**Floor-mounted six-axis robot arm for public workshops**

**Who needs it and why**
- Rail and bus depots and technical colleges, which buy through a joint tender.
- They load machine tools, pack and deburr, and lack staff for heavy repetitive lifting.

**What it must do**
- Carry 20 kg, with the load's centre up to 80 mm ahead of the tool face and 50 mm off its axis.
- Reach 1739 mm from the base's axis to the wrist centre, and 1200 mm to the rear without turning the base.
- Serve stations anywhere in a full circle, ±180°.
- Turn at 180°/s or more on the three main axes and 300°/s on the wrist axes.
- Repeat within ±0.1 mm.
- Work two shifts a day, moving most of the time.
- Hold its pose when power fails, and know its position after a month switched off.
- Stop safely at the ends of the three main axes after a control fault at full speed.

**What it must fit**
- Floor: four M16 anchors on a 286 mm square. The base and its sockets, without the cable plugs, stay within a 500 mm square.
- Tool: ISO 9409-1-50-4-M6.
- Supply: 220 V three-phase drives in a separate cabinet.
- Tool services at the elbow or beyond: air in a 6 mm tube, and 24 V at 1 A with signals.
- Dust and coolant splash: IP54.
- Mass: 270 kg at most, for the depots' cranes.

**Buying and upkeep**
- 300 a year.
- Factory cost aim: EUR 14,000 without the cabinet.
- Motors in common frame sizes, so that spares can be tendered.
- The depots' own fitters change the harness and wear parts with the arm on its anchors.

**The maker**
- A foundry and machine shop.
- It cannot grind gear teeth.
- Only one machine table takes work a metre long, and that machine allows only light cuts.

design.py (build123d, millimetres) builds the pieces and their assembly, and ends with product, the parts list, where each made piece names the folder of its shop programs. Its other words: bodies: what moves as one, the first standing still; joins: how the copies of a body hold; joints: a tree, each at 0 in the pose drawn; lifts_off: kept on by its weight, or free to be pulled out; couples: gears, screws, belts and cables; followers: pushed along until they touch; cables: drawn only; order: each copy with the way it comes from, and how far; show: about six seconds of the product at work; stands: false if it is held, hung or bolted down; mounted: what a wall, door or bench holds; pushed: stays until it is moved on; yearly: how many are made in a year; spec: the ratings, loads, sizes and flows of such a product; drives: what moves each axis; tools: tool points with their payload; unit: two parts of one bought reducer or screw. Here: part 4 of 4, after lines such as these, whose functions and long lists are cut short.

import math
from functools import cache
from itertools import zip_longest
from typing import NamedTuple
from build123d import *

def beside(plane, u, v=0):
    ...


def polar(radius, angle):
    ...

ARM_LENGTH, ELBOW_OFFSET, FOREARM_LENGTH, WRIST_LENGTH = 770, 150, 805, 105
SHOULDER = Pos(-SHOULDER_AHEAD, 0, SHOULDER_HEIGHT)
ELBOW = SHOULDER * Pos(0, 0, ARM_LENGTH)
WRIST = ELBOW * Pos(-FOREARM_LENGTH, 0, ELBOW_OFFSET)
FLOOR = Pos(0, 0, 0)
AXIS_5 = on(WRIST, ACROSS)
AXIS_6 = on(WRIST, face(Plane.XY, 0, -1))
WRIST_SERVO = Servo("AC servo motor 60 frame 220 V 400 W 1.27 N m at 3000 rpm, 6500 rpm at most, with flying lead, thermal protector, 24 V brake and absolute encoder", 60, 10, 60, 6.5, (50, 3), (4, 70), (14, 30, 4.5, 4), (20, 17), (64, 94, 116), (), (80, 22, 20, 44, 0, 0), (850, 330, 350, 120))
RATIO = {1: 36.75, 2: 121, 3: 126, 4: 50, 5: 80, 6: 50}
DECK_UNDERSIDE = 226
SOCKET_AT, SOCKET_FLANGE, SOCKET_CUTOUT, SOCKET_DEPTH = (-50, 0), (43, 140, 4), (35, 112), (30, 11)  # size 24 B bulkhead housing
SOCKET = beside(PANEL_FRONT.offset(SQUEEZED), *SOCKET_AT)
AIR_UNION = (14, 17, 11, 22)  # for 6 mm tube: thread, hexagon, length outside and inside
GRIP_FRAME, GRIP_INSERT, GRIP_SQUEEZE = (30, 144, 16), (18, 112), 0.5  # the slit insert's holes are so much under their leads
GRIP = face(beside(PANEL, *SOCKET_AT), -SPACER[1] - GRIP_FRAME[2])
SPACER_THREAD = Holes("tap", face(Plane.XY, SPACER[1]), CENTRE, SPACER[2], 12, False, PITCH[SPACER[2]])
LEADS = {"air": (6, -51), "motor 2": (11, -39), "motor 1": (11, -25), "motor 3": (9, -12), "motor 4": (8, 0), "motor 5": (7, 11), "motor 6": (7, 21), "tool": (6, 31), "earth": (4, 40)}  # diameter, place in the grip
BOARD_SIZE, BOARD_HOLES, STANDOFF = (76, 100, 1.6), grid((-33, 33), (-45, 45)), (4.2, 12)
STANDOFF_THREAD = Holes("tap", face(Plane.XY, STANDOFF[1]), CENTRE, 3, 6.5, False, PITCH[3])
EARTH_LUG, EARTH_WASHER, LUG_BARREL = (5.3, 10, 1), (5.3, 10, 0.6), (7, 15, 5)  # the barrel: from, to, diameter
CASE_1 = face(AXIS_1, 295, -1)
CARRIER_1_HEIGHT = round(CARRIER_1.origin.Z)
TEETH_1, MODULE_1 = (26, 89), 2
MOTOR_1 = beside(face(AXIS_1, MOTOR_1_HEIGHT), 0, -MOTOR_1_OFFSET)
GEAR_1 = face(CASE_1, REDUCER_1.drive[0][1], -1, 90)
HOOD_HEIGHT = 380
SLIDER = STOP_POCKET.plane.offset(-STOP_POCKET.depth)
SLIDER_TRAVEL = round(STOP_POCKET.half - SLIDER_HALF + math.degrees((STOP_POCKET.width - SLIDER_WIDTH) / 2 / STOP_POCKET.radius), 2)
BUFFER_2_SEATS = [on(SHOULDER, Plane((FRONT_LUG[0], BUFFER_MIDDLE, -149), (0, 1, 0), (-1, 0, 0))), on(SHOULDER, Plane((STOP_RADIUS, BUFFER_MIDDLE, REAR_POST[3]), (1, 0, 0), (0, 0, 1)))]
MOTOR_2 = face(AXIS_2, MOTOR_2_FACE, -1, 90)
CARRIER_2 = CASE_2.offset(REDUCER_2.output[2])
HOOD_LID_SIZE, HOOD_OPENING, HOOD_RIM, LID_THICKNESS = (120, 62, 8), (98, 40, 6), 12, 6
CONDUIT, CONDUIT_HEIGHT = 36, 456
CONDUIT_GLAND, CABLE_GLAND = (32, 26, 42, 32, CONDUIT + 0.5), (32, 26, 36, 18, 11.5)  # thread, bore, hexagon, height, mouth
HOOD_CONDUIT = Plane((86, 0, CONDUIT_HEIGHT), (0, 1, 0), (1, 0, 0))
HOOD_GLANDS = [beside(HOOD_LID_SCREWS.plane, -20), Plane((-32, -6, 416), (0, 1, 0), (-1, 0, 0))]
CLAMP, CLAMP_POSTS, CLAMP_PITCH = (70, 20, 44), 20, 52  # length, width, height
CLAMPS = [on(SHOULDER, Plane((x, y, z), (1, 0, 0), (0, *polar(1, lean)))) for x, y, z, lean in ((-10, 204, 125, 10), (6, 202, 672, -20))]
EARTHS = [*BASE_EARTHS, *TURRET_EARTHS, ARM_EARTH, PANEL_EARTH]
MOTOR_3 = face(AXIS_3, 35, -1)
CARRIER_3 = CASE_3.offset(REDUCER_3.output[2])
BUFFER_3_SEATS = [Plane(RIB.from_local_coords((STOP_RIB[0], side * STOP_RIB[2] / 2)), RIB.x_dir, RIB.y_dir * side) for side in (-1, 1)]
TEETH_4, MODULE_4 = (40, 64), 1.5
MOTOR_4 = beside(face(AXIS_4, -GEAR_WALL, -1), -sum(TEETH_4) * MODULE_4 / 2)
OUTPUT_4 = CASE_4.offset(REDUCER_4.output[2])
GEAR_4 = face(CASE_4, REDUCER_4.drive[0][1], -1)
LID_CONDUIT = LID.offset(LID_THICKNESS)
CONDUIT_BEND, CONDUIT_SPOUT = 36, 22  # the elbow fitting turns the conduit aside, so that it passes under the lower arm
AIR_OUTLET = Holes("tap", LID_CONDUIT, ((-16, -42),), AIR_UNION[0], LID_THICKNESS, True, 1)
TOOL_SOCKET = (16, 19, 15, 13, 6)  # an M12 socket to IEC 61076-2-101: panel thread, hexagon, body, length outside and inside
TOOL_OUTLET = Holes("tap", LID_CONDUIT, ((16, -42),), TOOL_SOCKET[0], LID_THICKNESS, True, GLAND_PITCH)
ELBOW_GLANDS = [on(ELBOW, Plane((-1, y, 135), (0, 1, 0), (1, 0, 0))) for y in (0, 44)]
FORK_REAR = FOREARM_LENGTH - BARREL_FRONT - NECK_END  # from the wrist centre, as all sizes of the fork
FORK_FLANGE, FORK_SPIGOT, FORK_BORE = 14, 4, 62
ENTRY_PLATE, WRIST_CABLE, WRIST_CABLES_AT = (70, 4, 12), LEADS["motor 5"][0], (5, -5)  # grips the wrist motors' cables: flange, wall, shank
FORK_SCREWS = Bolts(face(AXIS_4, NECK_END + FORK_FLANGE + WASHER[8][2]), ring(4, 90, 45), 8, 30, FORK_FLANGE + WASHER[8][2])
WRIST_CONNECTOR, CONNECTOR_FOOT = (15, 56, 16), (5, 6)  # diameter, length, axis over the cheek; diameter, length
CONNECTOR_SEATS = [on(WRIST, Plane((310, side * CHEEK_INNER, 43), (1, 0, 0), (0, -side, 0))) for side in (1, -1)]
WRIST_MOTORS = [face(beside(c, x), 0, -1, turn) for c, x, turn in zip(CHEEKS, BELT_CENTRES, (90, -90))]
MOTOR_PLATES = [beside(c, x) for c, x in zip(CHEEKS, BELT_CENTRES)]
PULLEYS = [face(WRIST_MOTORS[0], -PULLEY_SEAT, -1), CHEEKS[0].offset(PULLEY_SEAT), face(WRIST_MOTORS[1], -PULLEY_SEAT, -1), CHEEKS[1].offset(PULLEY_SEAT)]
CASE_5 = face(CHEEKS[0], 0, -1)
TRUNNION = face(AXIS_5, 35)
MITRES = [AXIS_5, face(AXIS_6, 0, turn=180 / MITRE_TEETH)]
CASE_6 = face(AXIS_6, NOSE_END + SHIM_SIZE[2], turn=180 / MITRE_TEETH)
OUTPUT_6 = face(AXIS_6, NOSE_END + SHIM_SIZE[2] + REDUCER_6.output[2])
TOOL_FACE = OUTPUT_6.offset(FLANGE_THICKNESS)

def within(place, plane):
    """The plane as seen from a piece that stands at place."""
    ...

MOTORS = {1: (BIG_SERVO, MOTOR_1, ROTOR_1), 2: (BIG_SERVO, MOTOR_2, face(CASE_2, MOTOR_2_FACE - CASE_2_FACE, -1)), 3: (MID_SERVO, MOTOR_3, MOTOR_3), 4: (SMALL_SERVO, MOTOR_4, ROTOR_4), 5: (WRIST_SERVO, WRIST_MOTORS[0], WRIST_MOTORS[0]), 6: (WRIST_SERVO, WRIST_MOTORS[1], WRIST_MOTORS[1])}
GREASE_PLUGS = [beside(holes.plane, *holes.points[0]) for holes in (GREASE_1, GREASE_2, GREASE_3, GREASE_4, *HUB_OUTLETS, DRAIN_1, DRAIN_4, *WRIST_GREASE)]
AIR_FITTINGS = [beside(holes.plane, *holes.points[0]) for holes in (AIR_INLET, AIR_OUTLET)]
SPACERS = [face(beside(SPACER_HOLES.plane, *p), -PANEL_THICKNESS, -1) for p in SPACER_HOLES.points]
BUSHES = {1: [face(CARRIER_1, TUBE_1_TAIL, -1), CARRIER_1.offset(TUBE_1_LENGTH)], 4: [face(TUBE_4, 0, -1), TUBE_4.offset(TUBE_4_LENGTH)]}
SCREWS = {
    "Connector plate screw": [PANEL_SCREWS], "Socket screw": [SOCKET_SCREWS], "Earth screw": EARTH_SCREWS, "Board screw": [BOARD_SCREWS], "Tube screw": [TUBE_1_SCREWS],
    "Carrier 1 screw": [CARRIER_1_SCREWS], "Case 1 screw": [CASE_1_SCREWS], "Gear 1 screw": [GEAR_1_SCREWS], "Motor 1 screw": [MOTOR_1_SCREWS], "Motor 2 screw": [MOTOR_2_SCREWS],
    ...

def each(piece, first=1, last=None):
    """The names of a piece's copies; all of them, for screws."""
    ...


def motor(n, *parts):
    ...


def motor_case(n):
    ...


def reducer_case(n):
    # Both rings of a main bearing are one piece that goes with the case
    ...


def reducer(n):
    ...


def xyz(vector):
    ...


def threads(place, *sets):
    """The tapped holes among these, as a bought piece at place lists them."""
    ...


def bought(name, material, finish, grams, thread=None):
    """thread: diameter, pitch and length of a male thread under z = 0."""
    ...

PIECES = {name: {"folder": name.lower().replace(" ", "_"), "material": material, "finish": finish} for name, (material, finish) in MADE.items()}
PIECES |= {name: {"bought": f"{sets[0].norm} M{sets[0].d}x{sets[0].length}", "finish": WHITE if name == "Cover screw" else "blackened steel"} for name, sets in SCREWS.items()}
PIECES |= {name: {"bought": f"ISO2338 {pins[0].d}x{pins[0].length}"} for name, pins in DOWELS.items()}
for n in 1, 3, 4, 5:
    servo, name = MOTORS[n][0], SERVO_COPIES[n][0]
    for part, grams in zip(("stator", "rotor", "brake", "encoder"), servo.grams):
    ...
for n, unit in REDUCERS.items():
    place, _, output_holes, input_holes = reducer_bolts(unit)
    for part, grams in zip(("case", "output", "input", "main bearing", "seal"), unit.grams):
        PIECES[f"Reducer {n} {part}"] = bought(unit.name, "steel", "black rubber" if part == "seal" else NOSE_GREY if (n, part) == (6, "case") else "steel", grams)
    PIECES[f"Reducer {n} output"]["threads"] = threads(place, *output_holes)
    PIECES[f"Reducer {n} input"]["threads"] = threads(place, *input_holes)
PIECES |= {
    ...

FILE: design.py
    "Standoff": bought(f"blind self-clinching standoff M3 x {STANDOFF[1]}", "steel", "zinc steel", 1) | {"threads": threads(FLOOR, STANDOFF_THREAD)},
}
PIECES["Grip spacer"]["threads"] += threads(FLOOR, SPACER_THREAD)
MITRE_COPIES = ("Mitre gear-1", "Mitre wheel-1")


def pulley_fittings(k):
    """A pulley's key, and the piece that holds the pulley on; the odd pulleys sit on motors."""
    key, end = ("Servo 60 key", "Pulley cap") if k % 2 else ("Pulley key", "Pulley flange")
    return [f"{key}-{(k + 1) // 2}", f"{end}-{(k + 1) // 2}"]


def pulley(k):
    return [f"Pulley-{k}", *pulley_fittings(k), f"Pulley screw-{k}"]


def mitre(k):
    return [MITRE_COPIES[k - 1], f"Mitre key-{k}", f"Mitre washer-{k}", f"Mitre screw-{k}"]


def earth(k):
    return [f"Earth lock washer-{k}", f"Earth lug-{k}", f"Earth screw-{k}"]


BODIES = {
    "base": ["Base-1"],
    "stop slider": ["Stop slider-1"],
    "turret": ["Turret-1", *reducer_case(1), *each("Case 1 screw"), "Gear 1 bearing outer-1", "Tube 1 seal-1", *motor_case(1), *motor_case(2), *each("Servo 130 O-ring", 1, 2), *each("Motor 1 screw"), *each("Motor 2 screw"),
               *earth(3), *earth(4), "Stop dog-1", *each("Dog screw"), "Hood gasket-1", "Cable hood-1", *each("Hood screw"), "Hood lid gasket-1", "Hood lid-1", *each("Hood lid screw"),
               "Conduit gland-1", *each("Cable gland", 1, 2), *each("Grease plug", 1, 2), *each("Buffer", 1, 2), *reducer_case(2), *each("Case 2 screw")],
    "lower arm": ["Lower arm-1", "Reducer 2 output-1", *each("Carrier 2 screw"), "Carrier dowel-2", *each("Conduit clamp", 1, 2), *each("Clamp screw"), *earth(5), "Reducer 3 output-1", *each("Carrier 3 screw"), "Elbow dowel-1", *each("Grease plug", 5, 6)],
    "elbow": ["Elbow housing-1", *reducer_case(3), *each("Case 3 screw"), "Elbow gasket-1", "Elbow cover-1", *each("Elbow cover screw"), "Conduit elbow-1", "Air fitting-2", "Tool socket-1", *each("Cable gland", 3, 4), *each("Grease plug", 3, 4), "Grease plug-8", *each("Elbow buffer", 1, 2),
              *motor_case(3), *motor_case(4), "Servo 100 O-ring-1", "Servo 80 O-ring-1", *each("Motor 3 screw"), *each("Motor 4 screw"), "Bearing 6808 outer-1", "Tube 4 seal-1", *reducer_case(4), *each("Case 4 screw")],
    "forearm": ["Fork-1", "Cable grommet-1", "Neck-1", "Reducer 4 output-1", "Cable tube 4-1", *each("Tube 4 bush", 1, 2), *each("Neck washer", 1, 8), *each("Neck screw"), *each("Forearm dowel", 1, 2),
                *each("Fork washer", 1, 4), *each("Fork screw"), *each("Wrist connector", 1, 2), *each("Sealing plug", 1, 4), *each("Cover gasket", 1, 2), *each("Side cover", 1, 2), *each("Cover screw"), *each("Motor plate", 1, 2),
                *each("Motor plate washer", 1, 8), *each("Motor plate screw"), *motor_case(5), *motor_case(6), *each("Wrist motor screw"), "Belt 5-1", "Belt 6-1", *reducer_case(5), *each("Cheek screw"), "Bearing cap-1", "Trunnion seal-1", "Bearing 6808 outer-2"],
    "wrist": ["Wrist body-1", "Reducer 5 output-1", *each("Wrist washer", 1, 8), *each("Wrist screw"), "Wrist dowel-1", *each("Grease plug", 9, 10),
              "Trunnion-1", *each("Trunnion screw"), "Bevel shaft seal-1", "Bearing 6808 inner-2", *each("Shaft bearing outer", 1, 2), "Nose shim-1", *reducer_case(6), *each("Case 6 screw")],
    "flange": ["Tool flange-1", "Reducer 6 output-1", *each("Flange screw"), "Wrist dowel-2"],
    "gear 1": ["Centre gear 1-1", "Reducer 1 input-1", *each("Gear 1 screw"), "Gear 1 bearing inner-1"],
    "rotor 1": [*motor(1, "rotor", "key"), "Pinion 1-1", "Pinion 1 washer-1", "Pinion 1 screw-1"],
    "rotor 2": [*motor(2, "rotor", "key"), "Reducer 2 input-1", "Input 2 screw-1"],
    "rotor 3": [*motor(3, "rotor", "key"), "Reducer 3 input-1", "Input 3 screw-1"],
    "gear 4": ["Centre gear 4-1", "Reducer 4 input-1", *each("Gear 4 screw"), "Bearing 6808 inner-1"],
    "rotor 4": [*motor(4, "rotor", "key"), "Pinion 4-1", "Pinion 4 washer-1", "Pinion 4 screw-1"],
    "input 5": ["Reducer 5 input-1", *pulley(2)],
    "rotor 5": [*motor(5, "rotor"), *pulley(1)],
    "input 6": ["Reducer 6 input-1", *mitre(2)],
    "bevel shaft": ["Bevel shaft-1", *each("Shaft bearing inner", 1, 2), *mitre(1), *pulley(4)],
    "rotor 6": [*motor(6, "rotor"), *pulley(3)],
}


def hinge(name, carried_by, moves, plane, travel=None):
    return {"name": name, "type": "hinge", "on": carried_by, "moves": moves, "at": xyz(plane.origin), "axis": xyz(plane.z_dir)} | ({"range": travel} if travel else {})


def put(copies, way=None, travel=0):
    """A step of the assembly: the copies come from that side."""
    step = {"put": [copies] if isinstance(copies, str) else copies}
    return step if way is None else step | {"from": xyz(way), "travel": travel}


def drive_in(piece, k=0, travel=0):
    """The k-th set of these screws."""
    sets = SCREWS[piece]
    first = sum(len(bolts.points) for bolts in sets[:k]) + 1
    return put(each(piece, first, first + len(sets[k].points) - 1), sets[k].plane.z_dir, travel or sets[k].length + 5)


def group(name, *steps):
    return {"group": name, "steps": list(steps)}


def fit_pulley(k):
    plane = PULLEYS[k - 1]
    return [put(f"Pulley-{k}", plane.z_dir, 30)]


def close_pulley(k):
    return [put(pulley_fittings(k)[1], PULLEYS[k - 1].z_dir, 20), drive_in("Pulley screw", k - 1)]


def fit_mitre(k):
    plane = MITRES[k - 1]
    return [put(f"Mitre key-{k}", plane.x_dir, 15), put(MITRE_COPIES[k - 1], -plane.z_dir, 25), put(f"Mitre washer-{k}", -plane.z_dir, 15), drive_in("Mitre screw", k - 1)]


def fit_earth(k):
    out = EARTHS[k - 1].z_dir
    return [put(f"Earth lock washer-{k}", out, 15), put(f"Earth lug-{k}", out, 15), drive_in("Earth screw", k - 1)]


def screw_in(piece, seats, travel, first=1):
    """Copies that each go in square to their own seat."""
    return [put(f"{piece}-{k}", seat.z_dir, travel) for k, seat in enumerate(seats, first)]


def fit_plugs(*numbers):
    return [put(f"Grease plug-{k}", GREASE_PLUGS[k - 1].z_dir, 20) for k in numbers]


def bushed_tube(n):
    """The bush at the tube's cone follows when the tube has passed its seal."""
    return group(f"tube {n}", put(f"Cable tube {n}-1"), put(f"Tube {n} bush-1", BUSHES[n][0].z_dir, 15))


def through_window(piece):
    """The fork's screws and washers are handed in at the near window."""
    places = [within(WRIST, beside(FORK_SCREWS.plane, *p)).origin for p in FORK_SCREWS.points]
    return [{"put": [f"{piece}-{k}"], "path": [[-65, 0, 0], [0, 0, round(-p.Z, 1)], [0, -130, 0]]} for k, p in enumerate(places, 1)]


def keyed_motor(n):
    return [put(motor(n)), put(motor(n, "key"), MOTORS[n][2].x_dir, 20), put(motor(n, "O-ring"), -MOTORS[n][1].z_dir, 70)]


def geared_motor(n):
    out = -MOTORS[n][1].z_dir
    return group(f"motor {n}", *keyed_motor(n), put(f"Pinion {n}-1", out, 60), put(f"Pinion {n} washer-1", out, 25), drive_in(f"Pinion {n} screw"))


def belted_motor(n):
    k, out = n - 4, MOTOR_PLATES[n - 5].z_dir
    return [
        group(f"motor {n}", put(motor(n)), put(motor(n, "key"), MOTORS[n][2].x_dir, 15), put(f"Motor plate-{k}", out, 35), drive_in("Wrist motor screw", k - 1), *fit_pulley(2 * k - 1)),
        put(f"@motor {n}", out, 150), put(each("Motor plate washer", 4 * k - 3, 4 * k), out, 20), drive_in("Motor plate screw", k - 1),
        *fit_pulley(2 * k), put(f"Belt {n}-1", out, 25), *close_pulley(2 * k - 1), *close_pulley(2 * k),
    ]


UP, BACK, FAR = Vector(0, 0, 1), Vector(1, 0, 0), Vector(0, 1, 0)
ORDER = [
    put("Base-1"), *fit_earth(1), *fit_earth(2), *fit_plugs(7), bushed_tube(1), put("@tube 1", UP, 45), drive_in("Tube screw"), put("Stop slider-1", UP, 30),
    group("turret",
          put("Turret-1"), put("Tube 1 seal-1", -UP, 130),
          group("reducer 1", put(reducer(1)), put("Carrier dowel-1", -UP, 25), put("Centre gear 1-1", UP, 20), drive_in("Gear 1 screw"), put(["Gear 1 bearing inner-1", "Gear 1 bearing outer-1"], UP, 20)),
          put("@reducer 1", -UP, 130), drive_in("Case 1 screw"), put("Stop dog-1", -UP, 30), drive_in("Dog screw")),
    # The carrier is bolted and the base shut on the bench, before it is stood on its feet; nothing later needs its underside
    put("@turret", UP, 150), put("Tube 1 bush-2", UP, 15), drive_in("Carrier 1 screw"), put("Bottom gasket-1", -UP, 20), put("Bottom plate-1", -UP, 20), drive_in("Bottom screw"),
    *fit_plugs(1, 2), *fit_earth(3), *fit_earth(4), group("hood", put("Cable hood-1"), put("Cable gland-2", -BACK, 15)),
    put("Hood gasket-1", UP, 20), {"put": ["@hood"], "path": [[0, 0, 10], [220, 0, 0]]}, drive_in("Hood screw"), put("Conduit gland-1", BACK, 15),
    put(reducer(2), FAR, 120), drive_in("Case 2 screw"), *screw_in("Buffer", BUFFER_2_SEATS, 30),
    group("motor 2", *keyed_motor(2)), put("@motor 2", -FAR, 120), drive_in("Motor 2 screw"), drive_in("Input 2 screw", travel=85),

    geared_motor(1), put("@motor 1", UP, 120), drive_in("Motor 1 screw"),
    put("Carrier dowel-2", FAR, 25), put("Lower arm-1", FAR, 60), drive_in("Carrier 2 screw", travel=150), *fit_earth(5),
    group("elbow",
          put("Elbow housing-1"), put("Tube 4 seal-1", -BACK, 150),
          group("reducer 4", put(reducer(4)), put("Centre gear 4-1", BACK, 20), drive_in("Gear 4 screw"), put(["Bearing 6808 inner-1", "Bearing 6808 outer-1"], BACK, 20)),
          put("@reducer 4", -BACK, 140), drive_in("Case 4 screw"), *fit_plugs(3, 4, 8), put(each("Cable gland", 3, 4), BACK, 15),
          geared_motor(4), put("@motor 4", BACK, 150), drive_in("Motor 4 screw"),
          put(reducer(3), FAR, 110), drive_in("Case 3 screw"), *screw_in("Elbow buffer", BUFFER_3_SEATS, 15), put("Elbow dowel-1", FAR, 25),
          group("motor 3", *keyed_motor(3)), put("@motor 3", -FAR, 200), drive_in("Motor 3 screw"), drive_in("Input 3 screw", travel=80)),
    put("@elbow", -FAR, 60), drive_in("Carrier 3 screw", travel=120), put(each("Grease plug", 5, 6), FAR, 120),
    put("Forearm dowel-1", -BACK, 20), group("neck", put("Neck-1"), bushed_tube(4), put("@tube 4", BACK, 30)), put("@neck", -BACK, 190), put(each("Neck washer", 1, 8), -BACK, 160), drive_in("Neck screw"),
    {"put": ["Tube 4 bush-2"], "path": [[40, 0, 0], [0, 110, 0]]},  # through the chamber's opening
    put("Elbow gasket-1", FAR, 70), put("Elbow cover-1", FAR, 70), drive_in("Elbow cover screw"), put(["Conduit elbow-1", "Air fitting-2", "Tool socket-1"], FAR, 30),
    put("Forearm dowel-2", -BACK, 20), group("fork", put("Fork-1"), put("Cable grommet-1", BACK, 20)), put("@fork", -BACK, 30),
    # A long bit reaches these screws through the front wall; in service a ratchet does, through the windows, and the wrist stays whole
    *through_window("Fork washer"), *through_window("Fork screw"), put(each("Sealing plug", 1, 4), -BACK, 190),
    # The dowel is pressed in on the bench, against an anvil through the trunnion's bore
    group("wrist body", put("Wrist body-1"), put("Wrist dowel-1", -FAR, 30), *fit_plugs(9, 10)), put("@wrist body", -BACK, 130),
    group("reducer 5", put(reducer(5)), put("Pulley key-1", CASE_5.x_dir, 15)), put("@reducer 5", -FAR, 60), drive_in("Cheek screw"), put(each("Wrist washer", 1, 8), FAR, 100), drive_in("Wrist screw"),
    group("trunnion",
          put("Trunnion-1"), put("Bevel shaft seal-1", FAR, 20), put(["Shaft bearing inner-1", "Shaft bearing outer-1"], -FAR, 15), put("Bevel shaft-1", FAR, 55), put(["Shaft bearing inner-2", "Shaft bearing outer-2"], FAR, 25),
          *fit_mitre(1), put("Pulley key-2", AXIS_5.x_dir, 15)),
    put("@trunnion", FAR, 70), drive_in("Trunnion screw"),
    group("cap", put("Bearing cap-1"), put(["Bearing 6808 inner-2", "Bearing 6808 outer-2"], -FAR, 20), put("Trunnion seal-1", -FAR, 15)), put("@cap", FAR, 35), drive_in("Cheek screw", 1),
    group("reducer 6", put(reducer(6)), put("Nose shim-1", UP, 60), *fit_mitre(2)),
    {"put": ["@reducer 6"], "path": [[0, 0, -5], [0, 0, -65]], "lead": -210, "at": xyz(AXIS_6.origin)}, drive_in("Case 6 screw"),  # the spiral teeth turn into mesh
    group("tool flange", put("Tool flange-1"), put("Wrist dowel-2", UP, 15)), put("@tool flange", -UP, 15), drive_in("Flange screw"),
    *belted_motor(5), *belted_motor(6),
    *[{"put": [f"Wrist connector-{k}"], "path": [xyz(seat.z_dir * 8), [0, 0, -40], xyz(seat.z_dir * -70)]} for k, seat in enumerate(CONNECTOR_SEATS, 1)],
    put("Cover gasket-1", -FAR, 20), put("Side cover-1", -FAR, 20), drive_in("Cover screw"),
    put("Cover gasket-2", FAR, 20), put("Side cover-2", FAR, 20), drive_in("Cover screw", 1),
    *screw_in("Conduit clamp", CLAMPS, 90), drive_in("Clamp screw"), drive_in("Clamp screw", 1),
    group("hood lid", put("Hood lid-1"), put("Cable gland-1", UP, 15)), put("Hood lid gasket-1", UP, 20), put("@hood lid", UP, 20), drive_in("Hood lid screw"),
    group("connector plate",
          put("Connector plate-1"), put("Socket gasket-1", BACK, 15), put("Base socket-1", BACK, 40), put(each("Sealing washer", 1, 4), BACK, 15), drive_in("Socket screw"), put("Air fitting-1", BACK, 30),
          *fit_earth(6), *screw_in("Grip spacer", SPACERS, 15), put(["Harness grip-1", "Grip insert-1"], -BACK, 20), drive_in("Grip screw")),
    put("Connector gasket-1", BACK, 20), put("@connector plate", BACK, 100), drive_in("Connector plate screw"),
    group("hatch", put("Battery hatch-1"), put(each("Standoff", 1, 4), BACK, 20), put("Battery board-1", -BACK, 20), drive_in("Board screw")),
    put("Hatch gasket-1", BACK, 20), put("@hatch", BACK, 50), put(each("Sealing washer", 5, 12), BACK, 15), drive_in("Hatch screw"),
]


def way(body, place, *stations):
    """Points of a cable on that body, each with the direction in which it runs there, from the body's joint."""
    return [(body, (place * Pos(*point)).position, Vector(direction).normalized()) for point, direction in stations]


def strand(course, angle):
    """The course of one of the six leads that lie round the middle of the harness."""
    side, before, points = Vector(*polar(HARNESS_RADIUS, angle)), UP, []
    for body, point, direction in course:
        if before.cross(direction).length > 1e-6:
            side = side.rotate(Axis((0, 0, 0), before.cross(direction)), before.get_angle(direction))
        points.append((body, point + side, direction))
        before = direction
    return points


def cable(d, course, finish="black rubber"):
    return {"d": d, "finish": finish, "through": [[body, xyz(point), xyz(direction)] for body, point, direction in course]}


SOCKET_BACK, EARTH_COLOUR = SOCKET.origin.X - SOCKET_DEPTH[0], "#a6c520 plastic"


def at_socket(place, out=1):
    """A lead's end in the back of the base socket; out: it starts there."""
    return way("base", FLOOR, ((SOCKET_BACK, SOCKET_AT[0], GRIP.origin.Z + place), BACK * -out))


def through_grip(lead):
    return way("base", FLOOR, *[(GRIP.from_local_coords((0, LEADS[lead][1], z)), -BACK) for z in (GRIP_FRAME[2], 0)])


def from_socket(lead):
    return at_socket(LEADS[lead][1]) + through_grip(lead)


def up_the_tube(x, y):
    return way("base", FLOOR, ((x, y, DECK_UNDERSIDE - 8), UP), ((x, y, CARRIER_1_HEIGHT), UP)) + way("turret", FLOOR, ((x, y, HOOD_HEIGHT + 1), UP))


def through_clamp(k):
    middle = CLAMPS[k - 1].offset(CLAMP[2] / 2)
    return way("lower arm", FLOOR, *[(middle.from_local_coords((0, side * CLAMP[1] / 2)), -middle.y_dir) for side in (1, -1)])


def through_gland(body, seat):
    return way(body, FLOOR, *[(seat.offset(z).origin, seat.z_dir) for z in (CABLE_GLAND[3] / 2, CABLE_GLAND[3])])


def at_lug(body, k, out=1):
    """A lead's end in the barrel of that earth lug; out: it starts there."""
    seat = EARTHS[k - 1].offset(EARTH_WASHER[2] + LUG_BARREL[2] / 2)
    return way(body, FLOOR, (seat.from_local_coords((3 - LUG_BARREL[1], 0)), seat.x_dir * -out))


# The harness's course, all but the loop behind the turret. The slit conduit is closed round the finished leads, and is held only
# in its two fittings and two clamps. Between them it hangs in two free loops, 930 long at the shoulder and 710 at the elbow, which keep
# a radius of three diameters and stay off the castings through the whole ranges; as axis 2 leans back, the first rolls down under the arm.
HARNESS_RADIUS = 7.5
STRANDS = {"motor 3": 0, "motor 4": 72, "tool": 130, "air": 180, "motor 5": 235, "motor 6": 293}  # degrees round the harness
GLAND_END = HOOD_CONDUIT.origin.X + CONDUIT_GLAND[3]
LID_X, LID_Y, LID_Z = within(ELBOW, LID_CONDUIT).origin
SPOUT_X, SPOUT_Y = LID_X - CONDUIT_BEND, LID_Y + CONDUIT_BEND
SHOULDER_LOOP = (
    way("turret", FLOOR, ((GLAND_END - 20, 0, CONDUIT_HEIGHT), BACK), ((GLAND_END, 0, CONDUIT_HEIGHT), BACK), ((234, 100, CONDUIT_HEIGHT), (0.15, 1, -0.05)))
    + way("lower arm", SHOULDER, ((306, 270, -87), (-0.9, 1, -0.35)), ((125, 358, -138), (-1, -0.15, 0.05))) + through_clamp(1)
)
ELBOW_LOOP = through_clamp(2) + way("elbow", ELBOW, ((-113, 365, 119), (-1, 0.1, 0.25)), ((-237, 255, 148), (-0.05, -1, 0.1)), ((SPOUT_X - CONDUIT_SPOUT, SPOUT_Y, LID_Z), BACK), ((SPOUT_X - 5, SPOUT_Y, LID_Z), BACK))
IN_CONDUIT = SHOULDER_LOOP + way("lower arm", SHOULDER, ((-8, 208, 300), UP), ((5, 198, 540), UP)) + ELBOW_LOOP
OUT_OF_HOOD = way("turret", FLOOR, ((66, 0, CONDUIT_HEIGHT), BACK))
HARNESS = up_the_tube(0, 9) + OUT_OF_HOOD + IN_CONDUIT + way("elbow", ELBOW, ((LID_X, LID_Y, LID_Z), -FAR), ((LID_X, LID_Y - LID_THICKNESS, LID_Z), -FAR))


def to_elbow(lead):
    return through_grip(lead) + strand(HARNESS, STRANDS[lead])


def in_harness(name, course, finish="black rubber"):
    """A lead from the base socket, through the conduit, and on along this course."""
    return cable(LEADS[name][0], at_socket(LEADS[name][1]) + to_elbow(name) + course, finish)


def to_outlet(lead, holes, inside):
    """The lead's half turn in the elbow's chamber, back into a fitting of the cover."""
    end = beside(holes.plane, *holes.points[0]).origin
    a, b = to_elbow(lead)[-1][1] - FAR * 18, end - FAR * (18 + LID_THICKNESS)
    return way("elbow", FLOOR, (a, -FAR), ((a + b) / 2 - FAR * (b - a).length / 2, b - a), (b, FAR), (end - FAR * inside, FAR))


def connector_end(k, side):
    return way("forearm", FLOOR, (CONNECTOR_SEATS[k].from_local_coords((side * WRIST_CONNECTOR[1] / 2, 0, WRIST_CONNECTOR[2])), -BACK))


def to_wrist(k):
    y = WRIST_CABLES_AT[k]
    return way("elbow", ELBOW, ((-77, y, ELBOW_OFFSET), -BACK)) + way("forearm", WRIST, ((FOREARM_LENGTH - 257, y, 0), -BACK), ((FORK_REAR + FORK_SPIGOT, y, 0), -BACK)) + connector_end(k, 1)


def flying_lead(k):
    outlet = WRIST_MOTORS[k].from_local_coords((WRIST_SERVO.plug[3] - 5, 0, WRIST_SERVO.plug[0] + 5)) + BACK * WRIST_SERVO.plug[2] / 2
    return connector_end(k, -1) + way("forearm", FLOOR, (outlet, -BACK))


# Supply: the cabinet (3 x 220 V, 22 A, with its breaker) holds the six drivers, the fused 24 V supply and the two-channel stop circuit,
# which takes the drivers' torque off and drops the brakes. Each driver guards its motor against overload.
# Rails at the base socket: six motor outputs, 220 V three-phase; brakes, 24 V 4 A, one output each; encoders, 5 V 1.2 A, one serial line each; earth.
# Each servo has one hybrid cable of thin-wall ETFE cores, with its phases and earth, its brake pair and its encoder's pairs, and a keyed plug:
#   driver 1, driver 2: 24 A, 60 A peak, 4 mm2    driver 3: 9 A, 27 A peak, 1.5 mm2    driver 4: 5 A, 15 A peak, 1 mm2    driver 5, driver 6: 2.6 A, 8 A peak, 0.5 mm2
# The leads are made and tested on the bench. At the base each ends in clip-in modules of its own, which pass the M32 holes and both tubes.
# They are robot cable for 450 degrees of twist a metre. Axis 1 twists them between grip and hood, 0.45 m at least; the wrist's two
# lie loose from the fork's grommet back to the upper clamp, 1.2 m. Each mouth of a tube has a rounded bush.
# Backup rail: 3.6 V 1 mA from the battery board; behind the socket its six pairs plug into two-pin tails of the motors' leads.
# Tool rail: 24 V 1.5 A, fused in the cabinet, with five inputs and five outputs, to the M12 socket on the elbow's cover.
# Tool air: one 6 mm tube to the union beside it. Valves stand on the elbow's four pads, and their hoses are clipped to the fork's four holes.
# Earth: base, connector plate, turret and lower arm have lugs on bare seats; socket and hatch are bonded to the plate by their screws and
# copper rings; elbow and forearm have their motors' earth cores.
CABLES = [
    cable(LEADS["motor 1"][0], from_socket("motor 1") + up_the_tube(9, -12) + through_gland("turret", HOOD_GLANDS[0]) + way("turret", FLOOR, ((46, -8, 546), (1, -0.3, 0)), ((110, -97, 534), -FAR))),
    cable(LEADS["motor 2"][0], from_socket("motor 2") + up_the_tube(-4, -13) + through_gland("turret", HOOD_GLANDS[1]) + way("turret", FLOOR, ((-84, -40, 416), -FAR), ((-84, -108, 415), -FAR), ((-132, -150, 415), -BACK))),
    in_harness("motor 3", through_gland("elbow", ELBOW_GLANDS[0]) + way("elbow", ELBOW, ((66, -2, 84), (0.3, -0.1, -1)), ((92, -48, 0), -FAR))),
    in_harness("motor 4", through_gland("elbow", ELBOW_GLANDS[1]) + way("elbow", ELBOW, ((60, -4, ELBOW_OFFSET), -FAR))),
    in_harness("motor 5", to_wrist(0)), cable(WRIST_CABLE, flying_lead(0)),
    in_harness("motor 6", to_wrist(1)), cable(WRIST_CABLE, flying_lead(1)),
    in_harness("tool", to_outlet("tool", TOOL_OUTLET, TOOL_SOCKET[4]), "grey plastic"),
    cable(LEADS["air"][0], way("base", FLOOR, *[(AIR_FITTINGS[0].offset(-z).origin, -BACK) for z in (AIR_UNION[3] - 6, AIR_UNION[3])], ((154, 5, 35), (0, -1, 0.2)), ((154, -29, 45), (0, -1, 0.2))) + to_elbow("air") + to_outlet("air", AIR_OUTLET, AIR_UNION[3] - 6), "blue plastic"),
    cable(CONDUIT, IN_CONDUIT, "black plastic"),
    cable(5, way("base", FLOOR, ((183, 27, 147), -BACK), ((142, -14, 148), -FAR)) + at_socket(50, -1), "grey plastic"),
    cable(4, at_lug("base", 1) + way("base", FLOOR, ((100, -72, 180), (1, 0, -1.2)), ((146, -72, 80), -UP)) + at_socket(-49, -1), EARTH_COLOUR),
    cable(4, at_lug("base", 2) + way("base", FLOOR, ((92, 69, 180), -UP), ((92, 40, 70), (0.2, -0.6, -1)), ((172, -27, 28), BACK)) + at_lug("base", 6, -1), EARTH_COLOUR),
    cable(4, from_socket("earth") + up_the_tube(16.5, 0) + way("turret", FLOOR, ((29, 4, 394), (1, 0.3, 0)), ((41, 8, 388.5), (1, 0.4, -1.1))) + at_lug("turret", 3, -1), EARTH_COLOUR),
    cable(4, at_lug("turret", 4) + way("turret", FLOOR, ((32, -10, 408), UP)) + OUT_OF_HOOD + SHOULDER_LOOP + way("lower arm", SHOULDER, ((-2, 176, 222), -FAR)) + at_lug("lower arm", 5, -1), EARTH_COLOUR),
]

product = {
    "name": "Six-axis industrial arm, 20 kg, 1739 mm",
    "yearly": 300,
    "pieces": PIECES,
    "bodies": BODIES,
    "joins": [
        *[[f"Standoff-{k}", "Battery hatch-1", "press"] for k in (1, 2, 3, 4)],  # clinched: the hatch flows into a groove under the head
        # Dowels (m6 in H7) and seals have their oversize as sold, and are drawn at their nominal size
        ["Carrier dowel-1", "Reducer 1 output-1", "press"], ["Carrier dowel-2", "Reducer 2 output-1", "press"], ["Elbow dowel-1", "Reducer 3 output-1", "press"],
        ["Forearm dowel-1", "Reducer 4 output-1", "press"], ["Forearm dowel-2", "Neck-1", "press"], ["Cable tube 4-1", "Neck-1", "press"],
        ["Gear 1 bearing inner-1", "Centre gear 1-1", "press"], ["Bearing 6808 inner-1", "Centre gear 4-1", "press"], ["Bearing 6808 inner-2", "Trunnion-1", "press"],
        ["Shaft bearing inner-1", "Bevel shaft-1", "press"], ["Shaft bearing inner-2", "Bevel shaft-1", "press"],
        ["Tube 1 seal-1", "Turret-1", "press"], ["Tube 4 seal-1", "Elbow housing-1", "press"], ["Trunnion seal-1", "Bearing cap-1", "press"], ["Bevel shaft seal-1", "Trunnion-1", "press"],
        *[[plug, "Fork-1", "press"] for plug in each("Sealing plug", 1, 4)], ["Cable grommet-1", "Fork-1", "press"],
        ["Wrist dowel-1", "Wrist body-1", "press"], ["Wrist dowel-2", "Tool flange-1", "press"],
        *[[f"Tube {n} bush-{k}", f"Cable tube {n}-1", "press"] for n in BUSHES for k in (1, 2)], *[[copy, "Fork-1", "press"] for copy in each("Wrist connector", 1, 2)],
    ],
    "joints": [
        hinge("axis 1", "base", "turret", CASE_1.reverse(), [-180, 180]),
        hinge("axis 2", "turret", "lower arm", CARRIER_2, [-135, 100]),
        hinge("axis 3", "lower arm", "elbow", CARRIER_3, [-80, 190]),
        hinge("axis 4", "elbow", "forearm", OUTPUT_4, [-200, 200]),
        hinge("axis 5", "forearm", "wrist", AXIS_5, [-40, 220]),  # 130 each way from straight ahead; it stands pointing down
        hinge("axis 6", "wrist", "flange", OUTPUT_6, [-360, 360]),
        hinge("stop slider", "base", "stop slider", SLIDER, [-SLIDER_TRAVEL, SLIDER_TRAVEL]) | {"lifts_off": True},  # it only rests in its pocket
        hinge("gear 1", "turret", "gear 1", GEAR_1),
        hinge("rotor 1", "turret", "rotor 1", MOTOR_1),
        hinge("rotor 2", "turret", "rotor 2", MOTOR_2.reverse()),
        hinge("rotor 3", "elbow", "rotor 3", MOTOR_3.reverse()),
        hinge("gear 4", "elbow", "gear 4", GEAR_4),
        hinge("rotor 4", "elbow", "rotor 4", MOTOR_4),
        hinge("input 5", "forearm", "input 5", CASE_5),
        hinge("rotor 5", "forearm", "rotor 5", WRIST_MOTORS[0]),
        hinge("input 6", "wrist", "input 6", CASE_6),
        hinge("bevel shaft", "wrist", "bevel shaft", TRUNNION),
        hinge("rotor 6", "forearm", "rotor 6", WRIST_MOTORS[1].reverse()),
    ],
    "followers": [{"joint": "stop slider", "between": ["Stop slider-1", "Stop dog-1"], "pushed": True}],
    "couples": [
        *[{"follows": follower, "drive": f"axis {n}", "ratio": way * RATIO[n], "between": [f"Reducer {n} input-1", f"Reducer {n} output-1"], "unit": True}
          for n, follower, way in ((1, "gear 1", 1), (2, "rotor 2", 1), (3, "rotor 3", -1), (4, "gear 4", 1), (5, "input 5", -1), (6, "input 6", -1))],
        {"follows": "rotor 1", "drive": "gear 1", "ratio": -TEETH_1[1] / TEETH_1[0], "between": ["Pinion 1-1", "Centre gear 1-1"]},
        {"follows": "rotor 4", "drive": "gear 4", "ratio": -TEETH_4[1] / TEETH_4[0], "between": ["Pinion 4-1", "Centre gear 4-1"]},
        {"follows": "rotor 5", "drive": "input 5", "between": ["Pulley-1", "Pulley-2"], "belt": "Belt 5-1"},
        {"follows": "bevel shaft", "drive": "input 6", "ratio": -1, "between": list(MITRE_COPIES)},
        # Axis 5 carries the bevel shaft round with it, which motor 6 makes up for; this couple holds with axis 5 at rest
        {"follows": "rotor 6", "drive": "bevel shaft", "between": ["Pulley-3", "Pulley-4"], "belt": "Belt 6-1"},
    ],
    # Each rating is the lower of the reducer's own and of the motor's torque (three times that at its peak) times ratio and efficiency,
    # 0.8 cycloidal and 0.7 strain wave. Full speed asks 4200 to 6000 rpm of the motors, for the short time of a move; at 4820 rpm
    # motor 1 makes 155 V of the 210 V that its driver has. Axes 1, 2 and 3 have hard stops beyond their ranges; 4, 5 and 6 have software limits.
    "drives": [{"joint": f"axis {n}", "by": motor(n, "stator", "rotor"), "rated": rated, "peak": peak, "speed": speed, "brake": True} | ({"with": "axis 5"} if n == 6 else {})
               for n, rated, peak, speed in ((1, 980, 2450, 230), (2, 1225, 3060, 210), (3, 412, 1030, 205), (4, 99, 281, 360), (5, 44, 96, 420), (6, 33, 73, 720))],
    "tools": [{"on": "Tool flange-1", "at": xyz(TOOL_FACE.origin), "payload_kg": 20}],
    "cables": CABLES,
    "order": ORDER,  # the harness is pulled in link by link, and the belts are tensioned in the plates' slots, before the covers close
    "show": [
        {"move": {"axis 1": -50, "axis 2": -42, "axis 3": -8, "axis 5": 50, "axis 6": -90}, "seconds": 1.3},
        {"move": {"axis 2": -10, "axis 3": 10, "axis 5": 0}, "seconds": 0.8},
        {"move": {"axis 1": 70, "axis 2": 15, "axis 3": -5, "axis 4": 90, "axis 5": 45, "axis 6": 90}, "seconds": 1.4},
        {"move": {"axis 2": -30, "axis 3": 30, "axis 4": 0, "axis 5": 90, "axis 6": 280}, "seconds": 1.1},
        {"move": {f"axis {n}": 0 for n in range(1, 7)}, "seconds": 1.4},
    ],
    "stands": False,
    "mounted": ["Base-1"],
    "spec": {"grams": 230000, "volts": 220, "ip": 54, "mates": [["Tool flange-1", "PCD 50"], ["Base-1", "holes 286"]]},
}
